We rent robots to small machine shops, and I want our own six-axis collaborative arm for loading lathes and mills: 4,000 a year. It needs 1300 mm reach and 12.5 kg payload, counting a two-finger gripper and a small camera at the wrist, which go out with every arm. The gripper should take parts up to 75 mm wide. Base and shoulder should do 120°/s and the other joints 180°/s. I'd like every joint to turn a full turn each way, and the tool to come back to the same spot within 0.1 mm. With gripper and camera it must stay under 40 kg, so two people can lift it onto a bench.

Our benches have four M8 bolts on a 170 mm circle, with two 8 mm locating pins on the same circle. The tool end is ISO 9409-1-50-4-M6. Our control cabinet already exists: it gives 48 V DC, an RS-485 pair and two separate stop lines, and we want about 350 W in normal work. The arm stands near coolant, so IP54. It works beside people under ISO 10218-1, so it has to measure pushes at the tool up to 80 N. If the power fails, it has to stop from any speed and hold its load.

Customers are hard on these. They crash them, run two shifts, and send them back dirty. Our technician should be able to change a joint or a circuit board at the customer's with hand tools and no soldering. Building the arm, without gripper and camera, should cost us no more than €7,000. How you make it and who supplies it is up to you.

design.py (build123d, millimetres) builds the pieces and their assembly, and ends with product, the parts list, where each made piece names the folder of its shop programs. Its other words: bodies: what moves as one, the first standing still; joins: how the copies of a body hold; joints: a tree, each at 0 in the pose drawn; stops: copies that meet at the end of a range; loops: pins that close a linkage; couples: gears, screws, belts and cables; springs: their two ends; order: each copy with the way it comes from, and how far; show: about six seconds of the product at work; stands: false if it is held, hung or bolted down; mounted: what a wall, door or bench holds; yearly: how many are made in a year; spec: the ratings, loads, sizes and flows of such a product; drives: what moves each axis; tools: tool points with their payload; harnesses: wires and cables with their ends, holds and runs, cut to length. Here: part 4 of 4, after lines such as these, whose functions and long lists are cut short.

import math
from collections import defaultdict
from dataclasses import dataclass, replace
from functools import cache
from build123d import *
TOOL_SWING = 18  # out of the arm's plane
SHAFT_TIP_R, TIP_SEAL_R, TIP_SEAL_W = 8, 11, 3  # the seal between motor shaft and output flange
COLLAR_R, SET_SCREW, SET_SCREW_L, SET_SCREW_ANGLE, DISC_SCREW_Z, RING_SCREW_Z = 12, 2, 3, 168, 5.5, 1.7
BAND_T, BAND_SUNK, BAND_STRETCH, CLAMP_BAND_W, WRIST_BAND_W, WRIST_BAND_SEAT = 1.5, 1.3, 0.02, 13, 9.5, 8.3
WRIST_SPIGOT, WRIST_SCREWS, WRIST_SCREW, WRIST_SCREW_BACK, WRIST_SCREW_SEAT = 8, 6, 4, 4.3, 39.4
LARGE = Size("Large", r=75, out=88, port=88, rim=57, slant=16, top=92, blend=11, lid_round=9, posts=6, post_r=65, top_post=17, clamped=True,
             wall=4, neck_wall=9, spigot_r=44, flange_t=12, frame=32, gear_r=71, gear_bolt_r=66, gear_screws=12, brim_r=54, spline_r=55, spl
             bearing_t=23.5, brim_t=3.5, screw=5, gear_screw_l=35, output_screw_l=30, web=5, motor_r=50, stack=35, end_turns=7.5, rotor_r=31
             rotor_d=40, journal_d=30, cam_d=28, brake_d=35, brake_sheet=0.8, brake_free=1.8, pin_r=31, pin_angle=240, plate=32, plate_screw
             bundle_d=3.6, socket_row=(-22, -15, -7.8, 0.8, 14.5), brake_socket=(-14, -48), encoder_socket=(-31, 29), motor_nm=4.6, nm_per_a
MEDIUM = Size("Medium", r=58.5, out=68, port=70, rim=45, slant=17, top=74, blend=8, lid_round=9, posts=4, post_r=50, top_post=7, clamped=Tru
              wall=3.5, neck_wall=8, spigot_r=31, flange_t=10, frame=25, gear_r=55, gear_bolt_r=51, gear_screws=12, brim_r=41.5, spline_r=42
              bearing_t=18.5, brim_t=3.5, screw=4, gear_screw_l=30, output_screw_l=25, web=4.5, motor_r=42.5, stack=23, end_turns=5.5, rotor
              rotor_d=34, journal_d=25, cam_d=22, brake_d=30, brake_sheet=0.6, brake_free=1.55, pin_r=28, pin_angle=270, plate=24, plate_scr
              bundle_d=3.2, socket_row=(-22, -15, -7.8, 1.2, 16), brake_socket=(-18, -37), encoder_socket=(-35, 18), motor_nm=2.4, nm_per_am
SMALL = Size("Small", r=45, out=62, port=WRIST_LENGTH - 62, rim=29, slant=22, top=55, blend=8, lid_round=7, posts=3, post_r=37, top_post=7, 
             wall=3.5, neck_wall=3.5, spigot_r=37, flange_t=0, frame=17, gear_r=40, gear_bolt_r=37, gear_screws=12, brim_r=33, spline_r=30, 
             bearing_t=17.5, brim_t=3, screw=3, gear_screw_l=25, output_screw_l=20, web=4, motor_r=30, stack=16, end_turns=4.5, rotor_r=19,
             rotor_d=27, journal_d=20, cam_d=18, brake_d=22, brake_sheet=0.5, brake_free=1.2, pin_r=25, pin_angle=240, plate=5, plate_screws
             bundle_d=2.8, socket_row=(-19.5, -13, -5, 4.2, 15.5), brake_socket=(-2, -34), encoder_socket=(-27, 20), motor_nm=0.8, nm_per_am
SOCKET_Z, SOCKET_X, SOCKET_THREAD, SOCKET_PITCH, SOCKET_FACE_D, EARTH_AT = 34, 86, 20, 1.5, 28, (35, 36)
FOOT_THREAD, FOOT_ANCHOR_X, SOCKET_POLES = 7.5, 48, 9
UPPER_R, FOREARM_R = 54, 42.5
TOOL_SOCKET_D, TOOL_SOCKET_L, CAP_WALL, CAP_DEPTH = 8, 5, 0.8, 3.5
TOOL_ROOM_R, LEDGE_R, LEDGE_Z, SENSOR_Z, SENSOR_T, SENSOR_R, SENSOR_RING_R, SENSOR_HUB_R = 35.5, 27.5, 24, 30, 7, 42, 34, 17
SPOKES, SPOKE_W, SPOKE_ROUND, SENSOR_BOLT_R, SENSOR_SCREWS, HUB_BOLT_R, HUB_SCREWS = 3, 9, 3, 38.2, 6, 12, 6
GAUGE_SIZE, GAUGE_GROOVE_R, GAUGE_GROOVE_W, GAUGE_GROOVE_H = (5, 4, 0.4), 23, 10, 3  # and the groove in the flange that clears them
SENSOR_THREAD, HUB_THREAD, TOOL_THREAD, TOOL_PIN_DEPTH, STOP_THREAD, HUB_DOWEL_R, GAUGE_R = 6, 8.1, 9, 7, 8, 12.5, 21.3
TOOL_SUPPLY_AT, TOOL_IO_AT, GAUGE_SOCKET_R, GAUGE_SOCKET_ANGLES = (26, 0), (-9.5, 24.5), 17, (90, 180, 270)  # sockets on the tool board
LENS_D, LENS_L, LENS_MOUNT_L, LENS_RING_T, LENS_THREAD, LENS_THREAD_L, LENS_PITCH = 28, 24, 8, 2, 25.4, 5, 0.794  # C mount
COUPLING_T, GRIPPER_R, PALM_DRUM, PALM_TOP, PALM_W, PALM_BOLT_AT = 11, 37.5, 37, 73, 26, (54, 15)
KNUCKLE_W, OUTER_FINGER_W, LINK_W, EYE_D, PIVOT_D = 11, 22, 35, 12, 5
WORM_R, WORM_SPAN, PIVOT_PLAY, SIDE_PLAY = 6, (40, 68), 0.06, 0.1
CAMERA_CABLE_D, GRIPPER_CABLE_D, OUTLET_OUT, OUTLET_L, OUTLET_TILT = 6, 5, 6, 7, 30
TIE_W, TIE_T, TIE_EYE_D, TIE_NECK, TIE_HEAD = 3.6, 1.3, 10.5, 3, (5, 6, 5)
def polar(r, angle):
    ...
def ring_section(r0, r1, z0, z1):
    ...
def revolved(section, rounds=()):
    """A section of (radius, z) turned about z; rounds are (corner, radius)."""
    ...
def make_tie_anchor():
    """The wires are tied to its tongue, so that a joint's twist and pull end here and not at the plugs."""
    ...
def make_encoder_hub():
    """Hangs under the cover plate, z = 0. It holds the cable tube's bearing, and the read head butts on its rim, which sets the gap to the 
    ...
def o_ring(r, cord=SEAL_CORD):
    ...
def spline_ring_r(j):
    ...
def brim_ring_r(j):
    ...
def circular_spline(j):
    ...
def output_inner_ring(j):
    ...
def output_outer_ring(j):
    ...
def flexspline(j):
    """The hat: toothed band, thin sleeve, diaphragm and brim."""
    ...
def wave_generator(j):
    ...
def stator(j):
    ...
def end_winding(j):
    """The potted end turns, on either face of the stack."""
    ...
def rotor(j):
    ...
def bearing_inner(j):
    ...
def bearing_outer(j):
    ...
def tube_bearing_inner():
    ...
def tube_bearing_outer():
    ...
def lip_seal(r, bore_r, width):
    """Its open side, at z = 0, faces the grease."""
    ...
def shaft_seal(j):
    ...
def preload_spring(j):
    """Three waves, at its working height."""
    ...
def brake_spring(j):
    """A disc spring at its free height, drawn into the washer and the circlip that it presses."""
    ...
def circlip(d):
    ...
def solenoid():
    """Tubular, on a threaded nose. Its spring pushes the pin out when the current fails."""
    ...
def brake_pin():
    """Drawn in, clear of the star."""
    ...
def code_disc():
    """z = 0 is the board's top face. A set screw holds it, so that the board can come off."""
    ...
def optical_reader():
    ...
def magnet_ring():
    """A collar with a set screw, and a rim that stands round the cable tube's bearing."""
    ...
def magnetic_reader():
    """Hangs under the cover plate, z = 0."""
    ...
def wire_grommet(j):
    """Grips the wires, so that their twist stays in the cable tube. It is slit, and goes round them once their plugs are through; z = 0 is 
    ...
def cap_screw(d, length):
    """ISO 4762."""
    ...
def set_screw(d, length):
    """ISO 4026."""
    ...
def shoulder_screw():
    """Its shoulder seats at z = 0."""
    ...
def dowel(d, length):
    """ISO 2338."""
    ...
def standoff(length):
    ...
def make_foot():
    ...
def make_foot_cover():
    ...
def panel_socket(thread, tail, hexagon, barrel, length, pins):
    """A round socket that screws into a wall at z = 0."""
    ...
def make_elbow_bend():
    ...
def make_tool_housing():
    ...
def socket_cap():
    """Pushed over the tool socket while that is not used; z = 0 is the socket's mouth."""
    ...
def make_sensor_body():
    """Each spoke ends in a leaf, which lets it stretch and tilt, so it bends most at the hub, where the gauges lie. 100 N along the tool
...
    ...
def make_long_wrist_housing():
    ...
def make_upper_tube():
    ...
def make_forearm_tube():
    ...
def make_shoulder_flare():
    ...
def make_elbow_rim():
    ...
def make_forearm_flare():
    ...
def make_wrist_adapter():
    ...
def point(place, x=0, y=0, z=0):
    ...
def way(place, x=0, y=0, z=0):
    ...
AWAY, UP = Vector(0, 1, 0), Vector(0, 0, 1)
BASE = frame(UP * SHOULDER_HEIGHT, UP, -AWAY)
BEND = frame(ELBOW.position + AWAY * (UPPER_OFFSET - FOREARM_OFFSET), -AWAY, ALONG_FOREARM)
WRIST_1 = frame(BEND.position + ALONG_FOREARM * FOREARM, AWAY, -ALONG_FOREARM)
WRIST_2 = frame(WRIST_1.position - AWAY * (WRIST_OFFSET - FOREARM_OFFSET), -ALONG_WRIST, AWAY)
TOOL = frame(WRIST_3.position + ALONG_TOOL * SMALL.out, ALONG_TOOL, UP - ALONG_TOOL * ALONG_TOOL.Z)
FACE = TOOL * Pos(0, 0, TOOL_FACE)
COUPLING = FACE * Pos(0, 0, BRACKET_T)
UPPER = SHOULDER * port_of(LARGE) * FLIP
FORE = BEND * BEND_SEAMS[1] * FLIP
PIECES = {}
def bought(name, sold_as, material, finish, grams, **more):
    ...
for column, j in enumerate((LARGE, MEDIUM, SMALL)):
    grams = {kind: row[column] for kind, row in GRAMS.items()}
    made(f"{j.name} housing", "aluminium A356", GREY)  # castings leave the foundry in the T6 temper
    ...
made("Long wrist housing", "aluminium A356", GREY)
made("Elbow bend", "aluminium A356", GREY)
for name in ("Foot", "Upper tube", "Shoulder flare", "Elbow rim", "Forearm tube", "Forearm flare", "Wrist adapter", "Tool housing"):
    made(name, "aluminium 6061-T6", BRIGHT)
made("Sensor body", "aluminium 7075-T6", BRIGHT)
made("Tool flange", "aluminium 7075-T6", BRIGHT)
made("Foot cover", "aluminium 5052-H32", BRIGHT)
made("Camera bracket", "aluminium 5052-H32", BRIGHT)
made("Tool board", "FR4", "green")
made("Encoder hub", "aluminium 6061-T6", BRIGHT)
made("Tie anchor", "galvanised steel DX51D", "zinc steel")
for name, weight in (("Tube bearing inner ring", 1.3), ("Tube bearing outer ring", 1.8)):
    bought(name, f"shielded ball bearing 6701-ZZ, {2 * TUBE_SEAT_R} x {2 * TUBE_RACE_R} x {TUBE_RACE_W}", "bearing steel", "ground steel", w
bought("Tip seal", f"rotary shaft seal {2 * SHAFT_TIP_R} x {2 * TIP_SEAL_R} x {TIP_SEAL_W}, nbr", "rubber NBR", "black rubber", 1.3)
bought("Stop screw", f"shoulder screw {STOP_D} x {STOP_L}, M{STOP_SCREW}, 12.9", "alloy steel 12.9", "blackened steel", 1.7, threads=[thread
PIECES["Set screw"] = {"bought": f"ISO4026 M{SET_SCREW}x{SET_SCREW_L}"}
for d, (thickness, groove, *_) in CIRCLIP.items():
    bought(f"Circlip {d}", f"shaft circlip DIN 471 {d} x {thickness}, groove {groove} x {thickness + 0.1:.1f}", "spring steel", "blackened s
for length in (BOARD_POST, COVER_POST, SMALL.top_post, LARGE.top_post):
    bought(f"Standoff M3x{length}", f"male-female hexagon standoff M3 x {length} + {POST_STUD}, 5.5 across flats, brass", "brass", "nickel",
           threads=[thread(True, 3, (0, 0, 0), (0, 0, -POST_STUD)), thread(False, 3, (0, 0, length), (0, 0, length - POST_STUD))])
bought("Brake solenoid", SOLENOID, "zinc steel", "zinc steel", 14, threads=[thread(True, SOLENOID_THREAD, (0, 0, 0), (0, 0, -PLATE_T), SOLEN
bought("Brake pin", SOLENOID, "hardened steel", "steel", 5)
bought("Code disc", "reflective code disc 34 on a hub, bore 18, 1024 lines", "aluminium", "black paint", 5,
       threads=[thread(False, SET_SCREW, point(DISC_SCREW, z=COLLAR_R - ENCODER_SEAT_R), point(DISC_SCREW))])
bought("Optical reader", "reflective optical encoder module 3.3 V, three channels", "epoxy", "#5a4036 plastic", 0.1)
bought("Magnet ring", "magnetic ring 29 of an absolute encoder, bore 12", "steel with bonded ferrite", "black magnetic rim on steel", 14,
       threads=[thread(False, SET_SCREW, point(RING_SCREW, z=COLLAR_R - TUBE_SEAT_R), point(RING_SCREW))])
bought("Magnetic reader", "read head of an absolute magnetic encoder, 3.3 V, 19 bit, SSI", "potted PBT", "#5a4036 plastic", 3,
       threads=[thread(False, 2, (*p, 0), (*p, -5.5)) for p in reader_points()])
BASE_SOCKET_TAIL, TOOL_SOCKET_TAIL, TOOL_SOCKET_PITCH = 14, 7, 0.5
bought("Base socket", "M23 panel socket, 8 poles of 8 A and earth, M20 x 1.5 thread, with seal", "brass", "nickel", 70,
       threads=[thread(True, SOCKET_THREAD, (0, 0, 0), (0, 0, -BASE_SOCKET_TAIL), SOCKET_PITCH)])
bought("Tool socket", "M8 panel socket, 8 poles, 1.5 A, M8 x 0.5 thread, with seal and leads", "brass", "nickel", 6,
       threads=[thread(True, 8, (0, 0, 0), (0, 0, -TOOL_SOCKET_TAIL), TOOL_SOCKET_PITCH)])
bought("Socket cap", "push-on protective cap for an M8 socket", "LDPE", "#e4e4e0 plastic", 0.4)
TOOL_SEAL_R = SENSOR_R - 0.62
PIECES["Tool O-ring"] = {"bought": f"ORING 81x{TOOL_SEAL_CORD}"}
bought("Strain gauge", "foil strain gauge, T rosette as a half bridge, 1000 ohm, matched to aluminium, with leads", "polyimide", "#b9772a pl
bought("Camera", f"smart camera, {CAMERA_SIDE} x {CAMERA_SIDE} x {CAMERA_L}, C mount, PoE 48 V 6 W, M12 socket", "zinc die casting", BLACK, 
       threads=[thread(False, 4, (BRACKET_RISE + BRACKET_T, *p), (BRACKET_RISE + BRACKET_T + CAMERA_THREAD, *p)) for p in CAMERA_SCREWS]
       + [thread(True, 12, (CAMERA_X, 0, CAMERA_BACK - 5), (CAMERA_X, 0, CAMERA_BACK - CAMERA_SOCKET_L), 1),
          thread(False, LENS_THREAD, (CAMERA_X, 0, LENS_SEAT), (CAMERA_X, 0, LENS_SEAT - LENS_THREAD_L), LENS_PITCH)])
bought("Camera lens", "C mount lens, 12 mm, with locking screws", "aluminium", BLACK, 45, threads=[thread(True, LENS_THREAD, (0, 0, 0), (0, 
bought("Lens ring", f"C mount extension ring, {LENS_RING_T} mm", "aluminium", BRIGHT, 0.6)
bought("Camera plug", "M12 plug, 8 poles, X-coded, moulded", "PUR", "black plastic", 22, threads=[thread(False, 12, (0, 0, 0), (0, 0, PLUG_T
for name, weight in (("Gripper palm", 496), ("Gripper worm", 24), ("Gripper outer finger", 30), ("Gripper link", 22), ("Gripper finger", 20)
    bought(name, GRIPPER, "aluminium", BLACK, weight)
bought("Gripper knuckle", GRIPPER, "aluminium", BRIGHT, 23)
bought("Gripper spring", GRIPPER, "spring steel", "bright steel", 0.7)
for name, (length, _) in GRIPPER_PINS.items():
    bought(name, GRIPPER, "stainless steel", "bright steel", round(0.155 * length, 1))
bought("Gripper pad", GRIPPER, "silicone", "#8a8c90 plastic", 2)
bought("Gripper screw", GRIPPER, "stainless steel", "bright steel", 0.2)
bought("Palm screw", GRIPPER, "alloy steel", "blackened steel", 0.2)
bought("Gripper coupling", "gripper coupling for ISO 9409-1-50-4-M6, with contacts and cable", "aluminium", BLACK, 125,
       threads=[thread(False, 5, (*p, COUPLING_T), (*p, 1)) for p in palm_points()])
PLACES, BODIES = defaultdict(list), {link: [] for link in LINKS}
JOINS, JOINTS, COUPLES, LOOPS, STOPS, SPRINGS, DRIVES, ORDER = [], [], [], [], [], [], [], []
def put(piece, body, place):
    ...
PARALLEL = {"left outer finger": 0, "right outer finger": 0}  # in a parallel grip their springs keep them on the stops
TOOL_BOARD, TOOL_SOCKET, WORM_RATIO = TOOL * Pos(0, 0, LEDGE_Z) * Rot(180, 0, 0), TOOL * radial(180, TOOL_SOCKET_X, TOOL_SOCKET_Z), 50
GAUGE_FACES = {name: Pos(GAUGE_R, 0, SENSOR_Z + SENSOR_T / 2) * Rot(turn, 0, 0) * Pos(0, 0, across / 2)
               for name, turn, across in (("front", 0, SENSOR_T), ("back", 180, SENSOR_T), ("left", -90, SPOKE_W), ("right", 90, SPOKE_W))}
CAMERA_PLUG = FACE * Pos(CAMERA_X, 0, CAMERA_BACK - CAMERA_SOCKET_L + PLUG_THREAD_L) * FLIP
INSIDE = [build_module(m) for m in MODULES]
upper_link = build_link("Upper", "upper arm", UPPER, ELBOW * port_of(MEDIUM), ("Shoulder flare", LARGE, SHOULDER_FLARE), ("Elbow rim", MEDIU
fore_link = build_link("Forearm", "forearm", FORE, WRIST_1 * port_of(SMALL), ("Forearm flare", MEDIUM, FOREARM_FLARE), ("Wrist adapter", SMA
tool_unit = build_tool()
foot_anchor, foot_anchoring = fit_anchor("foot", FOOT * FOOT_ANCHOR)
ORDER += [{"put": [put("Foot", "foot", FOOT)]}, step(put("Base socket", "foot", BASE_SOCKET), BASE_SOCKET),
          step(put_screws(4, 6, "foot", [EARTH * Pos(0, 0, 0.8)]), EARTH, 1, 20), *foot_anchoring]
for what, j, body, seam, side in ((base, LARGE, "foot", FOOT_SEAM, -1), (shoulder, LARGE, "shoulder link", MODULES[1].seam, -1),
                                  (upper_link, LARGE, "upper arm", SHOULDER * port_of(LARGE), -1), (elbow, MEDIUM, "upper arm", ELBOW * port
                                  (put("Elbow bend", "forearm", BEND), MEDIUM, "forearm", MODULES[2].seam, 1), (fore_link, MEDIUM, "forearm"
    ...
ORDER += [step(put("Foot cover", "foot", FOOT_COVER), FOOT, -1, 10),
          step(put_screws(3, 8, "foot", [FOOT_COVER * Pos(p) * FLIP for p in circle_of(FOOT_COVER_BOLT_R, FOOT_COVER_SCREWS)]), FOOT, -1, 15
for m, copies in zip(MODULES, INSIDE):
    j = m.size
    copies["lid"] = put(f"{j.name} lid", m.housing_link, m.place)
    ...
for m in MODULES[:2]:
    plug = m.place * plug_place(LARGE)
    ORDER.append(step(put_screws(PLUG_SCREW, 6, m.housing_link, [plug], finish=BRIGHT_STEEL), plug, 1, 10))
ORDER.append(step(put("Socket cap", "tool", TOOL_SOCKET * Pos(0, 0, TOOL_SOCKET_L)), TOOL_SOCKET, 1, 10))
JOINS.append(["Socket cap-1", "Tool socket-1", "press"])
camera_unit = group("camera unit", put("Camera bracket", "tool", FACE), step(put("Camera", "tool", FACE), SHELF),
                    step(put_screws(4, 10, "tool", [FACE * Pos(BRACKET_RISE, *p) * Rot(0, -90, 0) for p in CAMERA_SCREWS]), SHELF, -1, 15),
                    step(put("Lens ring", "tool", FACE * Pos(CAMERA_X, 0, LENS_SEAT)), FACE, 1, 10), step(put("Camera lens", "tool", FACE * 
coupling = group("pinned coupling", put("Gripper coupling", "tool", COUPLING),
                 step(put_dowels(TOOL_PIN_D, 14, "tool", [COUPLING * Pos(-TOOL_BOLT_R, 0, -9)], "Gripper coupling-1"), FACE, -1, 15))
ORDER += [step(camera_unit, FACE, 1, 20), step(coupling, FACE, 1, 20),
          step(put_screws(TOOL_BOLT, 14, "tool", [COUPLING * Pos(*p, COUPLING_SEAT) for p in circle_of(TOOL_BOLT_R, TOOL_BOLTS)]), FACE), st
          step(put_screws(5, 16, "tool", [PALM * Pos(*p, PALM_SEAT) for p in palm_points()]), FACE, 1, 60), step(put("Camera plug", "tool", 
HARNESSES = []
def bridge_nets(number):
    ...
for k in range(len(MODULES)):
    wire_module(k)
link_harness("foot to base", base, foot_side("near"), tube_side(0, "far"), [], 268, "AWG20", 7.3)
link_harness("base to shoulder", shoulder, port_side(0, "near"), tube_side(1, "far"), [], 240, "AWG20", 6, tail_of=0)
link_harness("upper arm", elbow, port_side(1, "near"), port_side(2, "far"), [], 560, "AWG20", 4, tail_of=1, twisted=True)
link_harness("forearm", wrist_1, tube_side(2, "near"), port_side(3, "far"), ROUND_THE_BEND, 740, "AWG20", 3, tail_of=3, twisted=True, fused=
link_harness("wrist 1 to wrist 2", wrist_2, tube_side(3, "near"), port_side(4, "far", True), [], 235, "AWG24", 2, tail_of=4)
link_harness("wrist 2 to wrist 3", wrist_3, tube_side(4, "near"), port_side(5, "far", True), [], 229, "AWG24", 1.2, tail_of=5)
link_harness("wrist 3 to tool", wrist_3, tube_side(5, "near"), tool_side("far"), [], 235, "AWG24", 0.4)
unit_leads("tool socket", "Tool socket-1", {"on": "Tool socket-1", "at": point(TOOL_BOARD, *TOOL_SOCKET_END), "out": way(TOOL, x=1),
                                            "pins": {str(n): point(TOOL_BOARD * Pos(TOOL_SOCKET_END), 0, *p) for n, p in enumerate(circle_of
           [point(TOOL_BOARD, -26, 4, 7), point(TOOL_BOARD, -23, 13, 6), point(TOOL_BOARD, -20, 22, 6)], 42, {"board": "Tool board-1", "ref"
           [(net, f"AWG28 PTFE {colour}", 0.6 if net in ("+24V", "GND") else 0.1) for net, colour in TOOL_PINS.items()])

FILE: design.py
for k, angle in enumerate((180, 270, 90)):
    spoke, bay = TOOL * Rot(0, 0, k * 360 / SPOKES), GAUGE_SOCKET_ANGLES.index(angle) + 1
    faces, beside = {name: spoke * place for name, place in GAUGE_FACES.items()}, SPOKE_W / 2 + 1
    outs = {"front": (0, 1, 0), "back": (-3, 0, 1), "left": (-1, 3, 1), "right": (-1, -3, 1)}
    ends = {name: {"on": f"Strain gauge-{n * SPOKES + k + 1}", "by": "lead", "at": point(on, 1, 0, GAUGE_SIZE[2]), "out": way(on, *outs[name]), "row": way(on, outs[name][1], -outs[name][0])}
            for n, (name, on) in enumerate(faces.items())}
    wires = []
    for half, (one, other) in enumerate((("back", "front"), ("left", "right"))):  # opposite faces make one bridge, which reads bending and not stretch
        links = [(f"{one}.1", "red"), (f"{one}.3", "black"), (f"{one}.2", "green"), (f"{other}.2", "white")]
        wires += [[net, tab, f"plug.{4 * half + n}", f"AWG32 PTFE {colour}", 0.01] for n, (net, (tab, colour)) in enumerate(zip(bridge_nets(bay + half * SPOKES), links), 1)]
        wires += [[net, f"{one}.{n}", f"{other}.{n}", f"AWG32 PTFE {colour}", 0.01] for net, n, colour in (("+3V3", 1, "red"), ("GND", 3, "black"))]
    HARNESSES.append({
        "name": f"gauges {bay}", "after": ends["right"]["on"],
        "ends": ends | {"plug": {"board": "Tool board-1", "ref": f"J{bay + 2}", "keyed": "numbered sleeve", "after": "Tool socket-1"}},
        "holds": {"fork": {"at": point(spoke, HUB_BOLT_R + 1, 0, SENSOR_Z - 2.5), "along": way(spoke, x=-1)}},
        "runs": [["back", 10, "fork"], *([name, 15.5, point(spoke, GAUGE_R - 1, side * beside, SENSOR_Z - 1.5), "fork"] for name, side in (("left", 1), ("right", -1))),
                 ["front", 27, point(spoke, GAUGE_R + 1, beside + 3, SENSOR_Z + SENSOR_T / 2), point(spoke, GAUGE_R - 1, beside + 1, SENSOR_Z - 2), "fork"],
                 ["fork", 27, point(spoke, 3.5, 0, LEDGE_Z + 1), point(TOOL_BOARD, *polar(4, angle), 3.5), "plug"]],
        "wires": wires})

# ---------------------------------------------------------------- the cables of camera and gripper, strapped on outside
# At least one tie holds them on each link, so that every axis has a loop of its own, cut for its whole travel.
TIES, EYES = {}, {}


def strap(label, limb, body, place, z, angle, t):
    name, place = f"{label.capitalize()} tie", place * Pos(0, 0, z) * Rot(0, 0, angle)
    bought(name, f"double-loop cable tie {TIE_W} x {round(2 * math.pi * t.r + 120, -2):.0f}", "PA6", "black plastic", round(t.r / 25, 1), flexible=True)
    tie = put(name, body, place)
    JOINS.append([tie, limb, "tie"])
    ORDER.append({"put": [tie], "in_place": "tied"})
    TIES[label], EYES[label] = t, {"by": tie, "at": point(place * t.eye), "along": way(place * t.eye, z=1)}


def led(place, *points):
    return [point(place, *p) for p in points]


WRIST_BAND_R, WRIST_BAND_Z = SMALL.seat_r + BAND_T, -SMALL.out - WRIST_SCREW_BACK
strap("base", "Large housing-1", "shoulder link", BASE, 9.5 - LARGE.out, 205, Tie(LARGE.r, -48, (-115, 65), bulge=(-205, 9)))
strap("shoulder", "Upper tube-1", "upper arm", UPPER, 62, -95, Tie(UPPER_R, 20))
strap("upper arm", "Upper tube-1", "upper arm", UPPER, 382, -65, Tie(UPPER_R, 10, (-27,)))
strap("forearm", "Forearm tube-1", "forearm", FORE, 92, -50, Tie(FOREARM_R, -20, (-30,)))
strap("wrist", "Forearm tube-1", "forearm", FORE, 365, 30, Tie(FOREARM_R, -25))
strap("wrist 1", "Small band-2", "wrist 1 link", WRIST_1, WRIST_BAND_Z, -10, Tie(WRIST_BAND_R, 68))
strap("wrist 2", "Small band-3", "wrist 2 link", WRIST_2, WRIST_BAND_Z, 0, Tie(WRIST_BAND_R, -55))
strap("tool", "Small band-4", "tool", TOOL, WRIST_SCREW_BACK, 27, Tie(WRIST_BAND_R, 130))
BENCH = [-85, 100, 0]  # they come up through the bench
PLUG_TIE = CAMERA_PLUG * Rot(0, 0, -170) * Pos(10, 0, 28) * Rot(-70, 0, 0)  # the camera's cable is bent back and tied to its own plug
HARNESSES.append({
    "name": "camera and gripper",
    "ends": {"bench": {"by": "open", "at": BENCH, "out": list(UP)},
             "camera": {"on": "Camera-1", "drawn": "Camera plug-1", "by": "M12 8", "at": point(CAMERA_PLUG, z=CAMERA_PLUG_L), "out": way(CAMERA_PLUG, z=1)},
             "gripper": {"on": "Gripper coupling-1", "by": "mould", "at": point(COUPLING * OUTLET, z=OUTLET_L / 2), "out": way(COUPLING * OUTLET, z=1)}},
    "holds": EYES | {"fork": {"at": point(FACE, 62, 12, -67), "along": way(FACE, 3, -2, -3)},
                     "plug": {"tie": "Camera plug-1", "at": point(PLUG_TIE), "along": way(PLUG_TIE, z=1)}},
    "runs": [  # the slack of base, shoulder and wrists stands behind the arm
        {"via": ["bench", 650, *led(BASE, (-124, -83, -114), (-179, -72, -72), (-243, -42, -63), (-285, 8, -90), (-275, 59, -136), (-215, 77, -167), (-149, 55, -159), (-103, 13, -125)), "base"], "cover": "spiral"},  # against chafing, as it winds on the foot
        ["base", 750, *led(BASE, (-74, -74, -24), (-107, -77, 33), (-148, -35, 64), (-163, 30, 58), (-142, 88, 31), (-93, 124, 2), (-29, 136, -13), (39, 130, -7), (99, 116, 20), (147, 104, 66)), "shoulder"],  # comes back round the base's housing, for the length that two turns ask
        ["shoulder", 326, *led(UPPER, (-9, -61, 169), (18, -57, 274)), "upper arm"],
        {"via": ["upper arm", 505, *led(BEND, (33, 91, 110), (-28, 62, 86), (-60, 16, 44), (-37, -34, 1), (26, -59, -19), (98, -56, -24)), "forearm"], "cover": "ties"},
        ["forearm", 282, *led(FORE, (48, -19, 183), (53, 0, 275)), "wrist"],
        ["wrist", 550, *led(WRIST_1, (80, 18, 48), (46, -23, 45), (30, -62, 11), (31, -82, -40), (41, -84, -93), (54, -64, -142), (65, -21, -171), (69, 27, -152), (62, 31, -101)), "wrist 1"],
        ["wrist 1", 600, *led(WRIST_2, (103, 41, -57), (150, 23, -89), (196, -7, -112), (229, -53, -128), (229, -111, -137), (186, -150, -133), (130, -145, -121), (88, -105, -107), (63, -53, -92)), "wrist 2"],
        ["wrist 2", 640, *led(TOOL, (-46, 99, -89), (-31, 148, -115), (-15, 203, -112), (-8, 251, -81), (-8, 274, -29), (-9, 264, 27), (-6, 224, 68), (1, 169, 81), (13, 114, 69), (29, 66, 40)), "tool"],
        ["tool", 25, "fork", 85, *led(FACE, (85, 8, -92)), "plug", 160, *led(FACE, (114, -26, -110), (112, -45, -127), (108, -45, -152), (106, -22, -160), (107, -4, -142)), "camera"],
        ["fork", 155, *led(FACE, (76, -18, -78), (68, -45, -58), (42, -50, -30)), "gripper"]],
    "cables": [{"kind": "dark green Cat5e robot cable", "d": CAMERA_CABLE_D, "from": "bench", "to": "camera", "amps": 0.15},
               {"kind": "black 5x0.25 robot cable", "d": GRIPPER_CABLE_D, "from": "bench", "to": "gripper", "amps": 1}]})


def placed(name, piece):
    return [place * piece for place in PLACES[name]]


if __name__ == "__main__":
    assembly = Compound(children=[
        *placed("Large housing", make_large_housing()),  # Large housing
        *placed("Large lid", make_large_lid()),  # Large lid
        *placed("Large gasket", make_large_gasket()),  # Large gasket
        *placed("Large band", make_large_band()),  # Large band
        *placed("Large wear ring", make_large_wear_ring()),  # Large wear ring
        *placed("Large output flange", make_large_output_flange()),  # Large output flange
        *placed("Large cable tube", make_large_cable_tube()),  # Large cable tube
        *placed("Large motor shaft", make_large_motor_shaft()),  # Large motor shaft
        *placed("Large bearing plate", make_large_bearing_plate()),  # Large bearing plate
        *placed("Large brake star", make_large_brake_star()),  # Large brake star
        *placed("Large cover plate", make_large_cover_plate()),  # Large cover plate
        *placed("Large drive board", make_large_drive_board()),  # Large drive board
        *placed("Large clamp", make_large_clamp()),  # Large clamp
        *placed("Large circular spline", circular_spline(LARGE)),  # Large circular spline
        *placed("Large output inner ring", output_inner_ring(LARGE)),  # Large output inner ring
        *placed("Large output outer ring", output_outer_ring(LARGE)),  # Large output outer ring
        *placed("Large flexspline", flexspline(LARGE)),  # Large flexspline
        *placed("Large wave generator", wave_generator(LARGE)),  # Large wave generator
        *placed("Large stator", stator(LARGE)),  # Large stator
        *placed("Large end winding", end_winding(LARGE)),  # Large end winding
        *placed("Large rotor", rotor(LARGE)),  # Large rotor
        *placed("Large bearing inner ring", bearing_inner(LARGE)),  # Large bearing inner ring
        *placed("Large bearing outer ring", bearing_outer(LARGE)),  # Large bearing outer ring
        *placed("Large shaft seal", shaft_seal(LARGE)),  # Large shaft seal
        *placed("Large preload spring", preload_spring(LARGE)),  # Large preload spring
        *placed("Large brake spring", brake_spring(LARGE)),  # Large brake spring
        *placed("Large friction washer", make_large_friction_washer()),  # Large friction washer
        *placed("Large wire grommet", wire_grommet(LARGE)),  # Large wire grommet
        *placed("Large spline O-ring", o_ring(spline_ring_r(LARGE))),  # Large spline O-ring
        *placed("Large brim O-ring", o_ring(brim_ring_r(LARGE))),  # Large brim O-ring
        *placed("Medium housing", make_medium_housing()),  # Medium housing
        *placed("Medium lid", make_medium_lid()),  # Medium lid
        *placed("Medium gasket", make_medium_gasket()),  # Medium gasket
        *placed("Medium band", make_medium_band()),  # Medium band
        *placed("Medium wear ring", make_medium_wear_ring()),  # Medium wear ring
        *placed("Medium output flange", make_medium_output_flange()),  # Medium output flange
        *placed("Medium cable tube", make_medium_cable_tube()),  # Medium cable tube
        *placed("Medium motor shaft", make_medium_motor_shaft()),  # Medium motor shaft
        *placed("Medium bearing plate", make_medium_bearing_plate()),  # Medium bearing plate
        *placed("Medium brake star", make_medium_brake_star()),  # Medium brake star
        *placed("Medium cover plate", make_medium_cover_plate()),  # Medium cover plate
        *placed("Medium drive board", make_medium_drive_board()),  # Medium drive board
        *placed("Medium clamp", make_medium_clamp()),  # Medium clamp
        *placed("Medium circular spline", circular_spline(MEDIUM)),  # Medium circular spline
        *placed("Medium output inner ring", output_inner_ring(MEDIUM)),  # Medium output inner ring
        *placed("Medium output outer ring", output_outer_ring(MEDIUM)),  # Medium output outer ring
        *placed("Medium flexspline", flexspline(MEDIUM)),  # Medium flexspline
        *placed("Medium wave generator", wave_generator(MEDIUM)),  # Medium wave generator
        *placed("Medium stator", stator(MEDIUM)),  # Medium stator
        *placed("Medium end winding", end_winding(MEDIUM)),  # Medium end winding
        *placed("Medium rotor", rotor(MEDIUM)),  # Medium rotor
        *placed("Medium bearing inner ring", bearing_inner(MEDIUM)),  # Medium bearing inner ring
        *placed("Medium bearing outer ring", bearing_outer(MEDIUM)),  # Medium bearing outer ring
        *placed("Medium shaft seal", shaft_seal(MEDIUM)),  # Medium shaft seal
        *placed("Medium preload spring", preload_spring(MEDIUM)),  # Medium preload spring
        *placed("Medium brake spring", brake_spring(MEDIUM)),  # Medium brake spring
        *placed("Medium friction washer", make_medium_friction_washer()),  # Medium friction washer
        *placed("Medium wire grommet", wire_grommet(MEDIUM)),  # Medium wire grommet
        *placed("Medium spline O-ring", o_ring(spline_ring_r(MEDIUM))),  # Medium spline O-ring
        *placed("Medium brim O-ring", o_ring(brim_ring_r(MEDIUM))),  # Medium brim O-ring
        *placed("Small housing", make_small_housing()),  # Small housing
        *placed("Small lid", make_small_lid()),  # Small lid
        *placed("Small gasket", make_small_gasket()),  # Small gasket
        *placed("Small band", make_small_band()),  # Small band
        *placed("Small wear ring", make_small_wear_ring()),  # Small wear ring
        *placed("Small output flange", make_small_output_flange()),  # Small output flange
        *placed("Small cable tube", make_small_cable_tube()),  # Small cable tube
        *placed("Small motor shaft", make_small_motor_shaft()),  # Small motor shaft
        *placed("Small bearing plate", make_small_bearing_plate()),  # Small bearing plate
        *placed("Small brake star", make_small_brake_star()),  # Small brake star
        *placed("Small cover plate", make_small_cover_plate()),  # Small cover plate
        *placed("Small drive board", make_small_drive_board()),  # Small drive board
        *placed("Small circular spline", circular_spline(SMALL)),  # Small circular spline
        *placed("Small output inner ring", output_inner_ring(SMALL)),  # Small output inner ring
        *placed("Small output outer ring", output_outer_ring(SMALL)),  # Small output outer ring
        *placed("Small flexspline", flexspline(SMALL)),  # Small flexspline
        *placed("Small wave generator", wave_generator(SMALL)),  # Small wave generator
        *placed("Small stator", stator(SMALL)),  # Small stator

        *placed("Small end winding", end_winding(SMALL)),  # Small end winding
        *placed("Small rotor", rotor(SMALL)),  # Small rotor
        *placed("Small bearing inner ring", bearing_inner(SMALL)),  # Small bearing inner ring
        *placed("Small bearing outer ring", bearing_outer(SMALL)),  # Small bearing outer ring
        *placed("Small shaft seal", shaft_seal(SMALL)),  # Small shaft seal
        *placed("Small preload spring", preload_spring(SMALL)),  # Small preload spring
        *placed("Small brake spring", brake_spring(SMALL)),  # Small brake spring
        *placed("Small friction washer", make_small_friction_washer()),  # Small friction washer
        *placed("Small wire grommet", wire_grommet(SMALL)),  # Small wire grommet
        *placed("Small spline O-ring", o_ring(spline_ring_r(SMALL))),  # Small spline O-ring
        *placed("Small brim O-ring", o_ring(brim_ring_r(SMALL))),  # Small brim O-ring
        *placed("Long wrist housing", make_long_wrist_housing()),  # Long wrist housing
        *placed("Elbow bend", make_elbow_bend()),  # Elbow bend
        *placed("Foot", make_foot()),  # Foot
        *placed("Upper tube", make_upper_tube()),  # Upper tube
        *placed("Shoulder flare", make_shoulder_flare()),  # Shoulder flare
        *placed("Elbow rim", make_elbow_rim()),  # Elbow rim
        *placed("Forearm tube", make_forearm_tube()),  # Forearm tube
        *placed("Forearm flare", make_forearm_flare()),  # Forearm flare
        *placed("Wrist adapter", make_wrist_adapter()),  # Wrist adapter
        *placed("Tool housing", make_tool_housing()),  # Tool housing
        *placed("Sensor body", make_sensor_body()),  # Sensor body
        *placed("Tool flange", make_tool_flange()),  # Tool flange
        *placed("Foot cover", make_foot_cover()),  # Foot cover
        *placed("Camera bracket", make_camera_bracket()),  # Camera bracket
        *placed("Tool board", make_tool_board()),  # Tool board
        *placed("Encoder hub", make_encoder_hub()),  # Encoder hub
        *placed("Tie anchor", make_tie_anchor()),  # Tie anchor
        *placed("Tube bearing inner ring", tube_bearing_inner()),  # Tube bearing inner ring
        *placed("Tube bearing outer ring", tube_bearing_outer()),  # Tube bearing outer ring
        *placed("Tip seal", lip_seal(SHAFT_TIP_R, TIP_SEAL_R, TIP_SEAL_W)),  # Tip seal
        *placed("Circlip 18", circlip(18)),  # Circlip 18
        *placed("Circlip 22", circlip(22)),  # Circlip 22
        *placed("Circlip 28", circlip(28)),  # Circlip 28
        *placed("Circlip 30", circlip(30)),  # Circlip 30
        *placed("Circlip 35", circlip(35)),  # Circlip 35
        *placed("Standoff M3x8", standoff(8)),  # Standoff M3x8
        *placed("Standoff M3x18", standoff(18)),  # Standoff M3x18
        *placed("Standoff M3x7", standoff(7)),  # Standoff M3x7
        *placed("Standoff M3x17", standoff(17)),  # Standoff M3x17
        *placed("Brake solenoid", solenoid()),  # Brake solenoid
        *placed("Brake pin", brake_pin()),  # Brake pin
        *placed("Code disc", code_disc()),  # Code disc
        *placed("Optical reader", optical_reader()),  # Optical reader
        *placed("Magnet ring", magnet_ring()),  # Magnet ring
        *placed("Magnetic reader", magnetic_reader()),  # Magnetic reader
        *placed("Base socket", panel_socket(SOCKET_THREAD, BASE_SOCKET_TAIL, 24, 23, 26, SOCKET_POLES)),  # Base socket
        *placed("Tool socket", panel_socket(8, TOOL_SOCKET_TAIL, 10, TOOL_SOCKET_D, TOOL_SOCKET_L, 8)),  # Tool socket
        *placed("Socket cap", socket_cap()),  # Socket cap
        *placed("Tool O-ring", o_ring(TOOL_SEAL_R, TOOL_SEAL_CORD)),  # Tool O-ring
        *placed("Strain gauge", strain_gauge()),  # Strain gauge
        *placed("Camera", camera()),  # Camera
        *placed("Camera lens", camera_lens()),  # Camera lens
        *placed("Lens ring", revolved(ring_section(LENS_THREAD / 2 + SIDE_PLAY, LENS_D / 2, 0, LENS_RING_T))),  # Lens ring
        *placed("Camera plug", camera_plug()),  # Camera plug
        *placed("Gripper palm", gripper_palm()),  # Gripper palm
        *placed("Gripper worm", gripper_worm()),  # Gripper worm
        *placed("Gripper knuckle", gripper_knuckle()),  # Gripper knuckle
        *placed("Gripper outer finger", gripper_outer_finger()),  # Gripper outer finger
        *placed("Gripper spring", gripper_spring()),  # Gripper spring
        *placed("Knuckle pin", dowel(PIVOT_D, PALM_W)),  # Knuckle pin
        *placed("Finger pin", dowel(PIVOT_D, OUTER_FINGER_W)),  # Finger pin
        *placed("Link pin", dowel(PIVOT_D, LINK_W)),  # Link pin
        *placed("Gripper link", gripper_link()),  # Gripper link
        *placed("Gripper finger", gripper_finger()),  # Gripper finger
        *placed("Gripper pad", gripper_pad()),  # Gripper pad
        *placed("Gripper screw", cap_screw(2, PAD_SCREW_L)),  # Gripper screw
        *placed("Palm screw", cap_screw(2, PAD_SCREW_L)),  # Palm screw
        *placed("Gripper coupling", gripper_coupling()),  # Gripper coupling
        *placed("Dowel 5x10", dowel(5, 10)),  # Dowel 5x10
        *placed("Screw M2x6", cap_screw(2, 6)),  # Screw M2x6
        *placed("Screw M4x12", cap_screw(4, 12)),  # Screw M4x12
        *placed("Screw M5x35", cap_screw(5, 35)),  # Screw M5x35
        *placed("Screw M5x30", cap_screw(5, 30)),  # Screw M5x30
        *placed("Screw M4x30", cap_screw(4, 30)),  # Screw M4x30
        *placed("Screw M4x25", cap_screw(4, 25)),  # Screw M4x25
        *placed("Screw M3x12", cap_screw(3, 12)),  # Screw M3x12
        *placed("Screw M3x25", cap_screw(3, 25)),  # Screw M3x25
        *placed("Screw M3x20", cap_screw(3, 20)),  # Screw M3x20
        *placed("Dowel 4x10", dowel(4, 10)),  # Dowel 4x10
        *placed("Screw M2x5", cap_screw(2, 5)),  # Screw M2x5
        *placed("Set screw", set_screw(SET_SCREW, SET_SCREW_L)),  # Set screw
        *placed("Stop screw", shoulder_screw()),  # Stop screw
        *placed("Screw M4x14", cap_screw(4, 14)),  # Screw M4x14
        *placed("Screw M2.5x6", cap_screw(2.5, 6)),  # Screw M2.5x6
        *placed("Screw M4x6", cap_screw(4, 6)),  # Screw M4x6
        *placed("Screw M5x16", cap_screw(5, 16)),  # Screw M5x16
        *placed("Screw M4x10", cap_screw(4, 10)),  # Screw M4x10
        *placed("Screw M3x8", cap_screw(3, 8)),  # Screw M3x8
        *placed("Screw M3x6", cap_screw(3, 6)),  # Screw M3x6
        *placed("Dowel 6x14", dowel(6, 14)),  # Dowel 6x14
        *placed("Screw M6x14", cap_screw(6, 14)),  # Screw M6x14
        *placed("Base tie", cable_tie(TIES["base"])),  # Base tie
        *placed("Shoulder tie", cable_tie(TIES["shoulder"])),  # Shoulder tie
        *placed("Upper arm tie", cable_tie(TIES["upper arm"])),  # Upper arm tie
        *placed("Forearm tie", cable_tie(TIES["forearm"])),  # Forearm tie
        *placed("Wrist tie", cable_tie(TIES["wrist"])),  # Wrist tie
        *placed("Wrist 1 tie", cable_tie(TIES["wrist 1"])),  # Wrist 1 tie
        *placed("Wrist 2 tie", cable_tie(TIES["wrist 2"])),  # Wrist 2 tie
        *placed("Tool tie", cable_tie(TIES["tool"])),  # Tool tie
    ])

product = {
    "name": "Six-axis collaborative robot arm, 1300 mm reach",
    "yearly": 4000,
    "pieces": PIECES,
    "bodies": BODIES,
    "joins": JOINS,
    "joints": JOINTS,
    "stops": STOPS,
    "loops": LOOPS,
    "springs": SPRINGS,
    "couples": COUPLES,
    "drives": DRIVES,
    "tools": [{"on": "Tool flange-1", "at": point(FACE), "payload_kg": 12.5}],
    "harnesses": HARNESSES,
    "order": ORDER,
    "show": [
        {"move": {"grip": 40} | PARALLEL, "seconds": 0.6},
        {"move": {"base": 25, "shoulder": 8, "elbow": -45, "wrist 1": 50, "wrist 2": 15, "wrist 3": -10}, "seconds": 1.2},
        {"move": {"base": 65, "shoulder": 42, "elbow": -48, "wrist 1": 51, "wrist 2": TOOL_SWING, "wrist 3": -30}, "seconds": 1.4},
        {"move": {"grip": 0} | PARALLEL, "seconds": 0.6},
        {"move": {"base": 30, "shoulder": 15, "elbow": -55, "wrist 1": 60, "wrist 2": 10, "wrist 3": -15}, "seconds": 1.2},
        {"move": {"base": 0, "shoulder": 0, "elbow": 0, "wrist 1": 0, "wrist 2": 0, "wrist 3": 0}, "seconds": 1.4},
    ],
    "stands": False,
    "mounted": ["Foot-1"],  # by four M8 bolts, which belong to the bench
    "spec": {
        "grams": 34600,  # the arm's 33.3 kg, with an estimated 1.3 kg for gripper, camera and bracket
        "volts": 48, "watts": 350, "ip": 54,
        "mates": [["Foot-1", "PCD 170"], ["Tool flange-1", "PCD 50"]],
    },
}
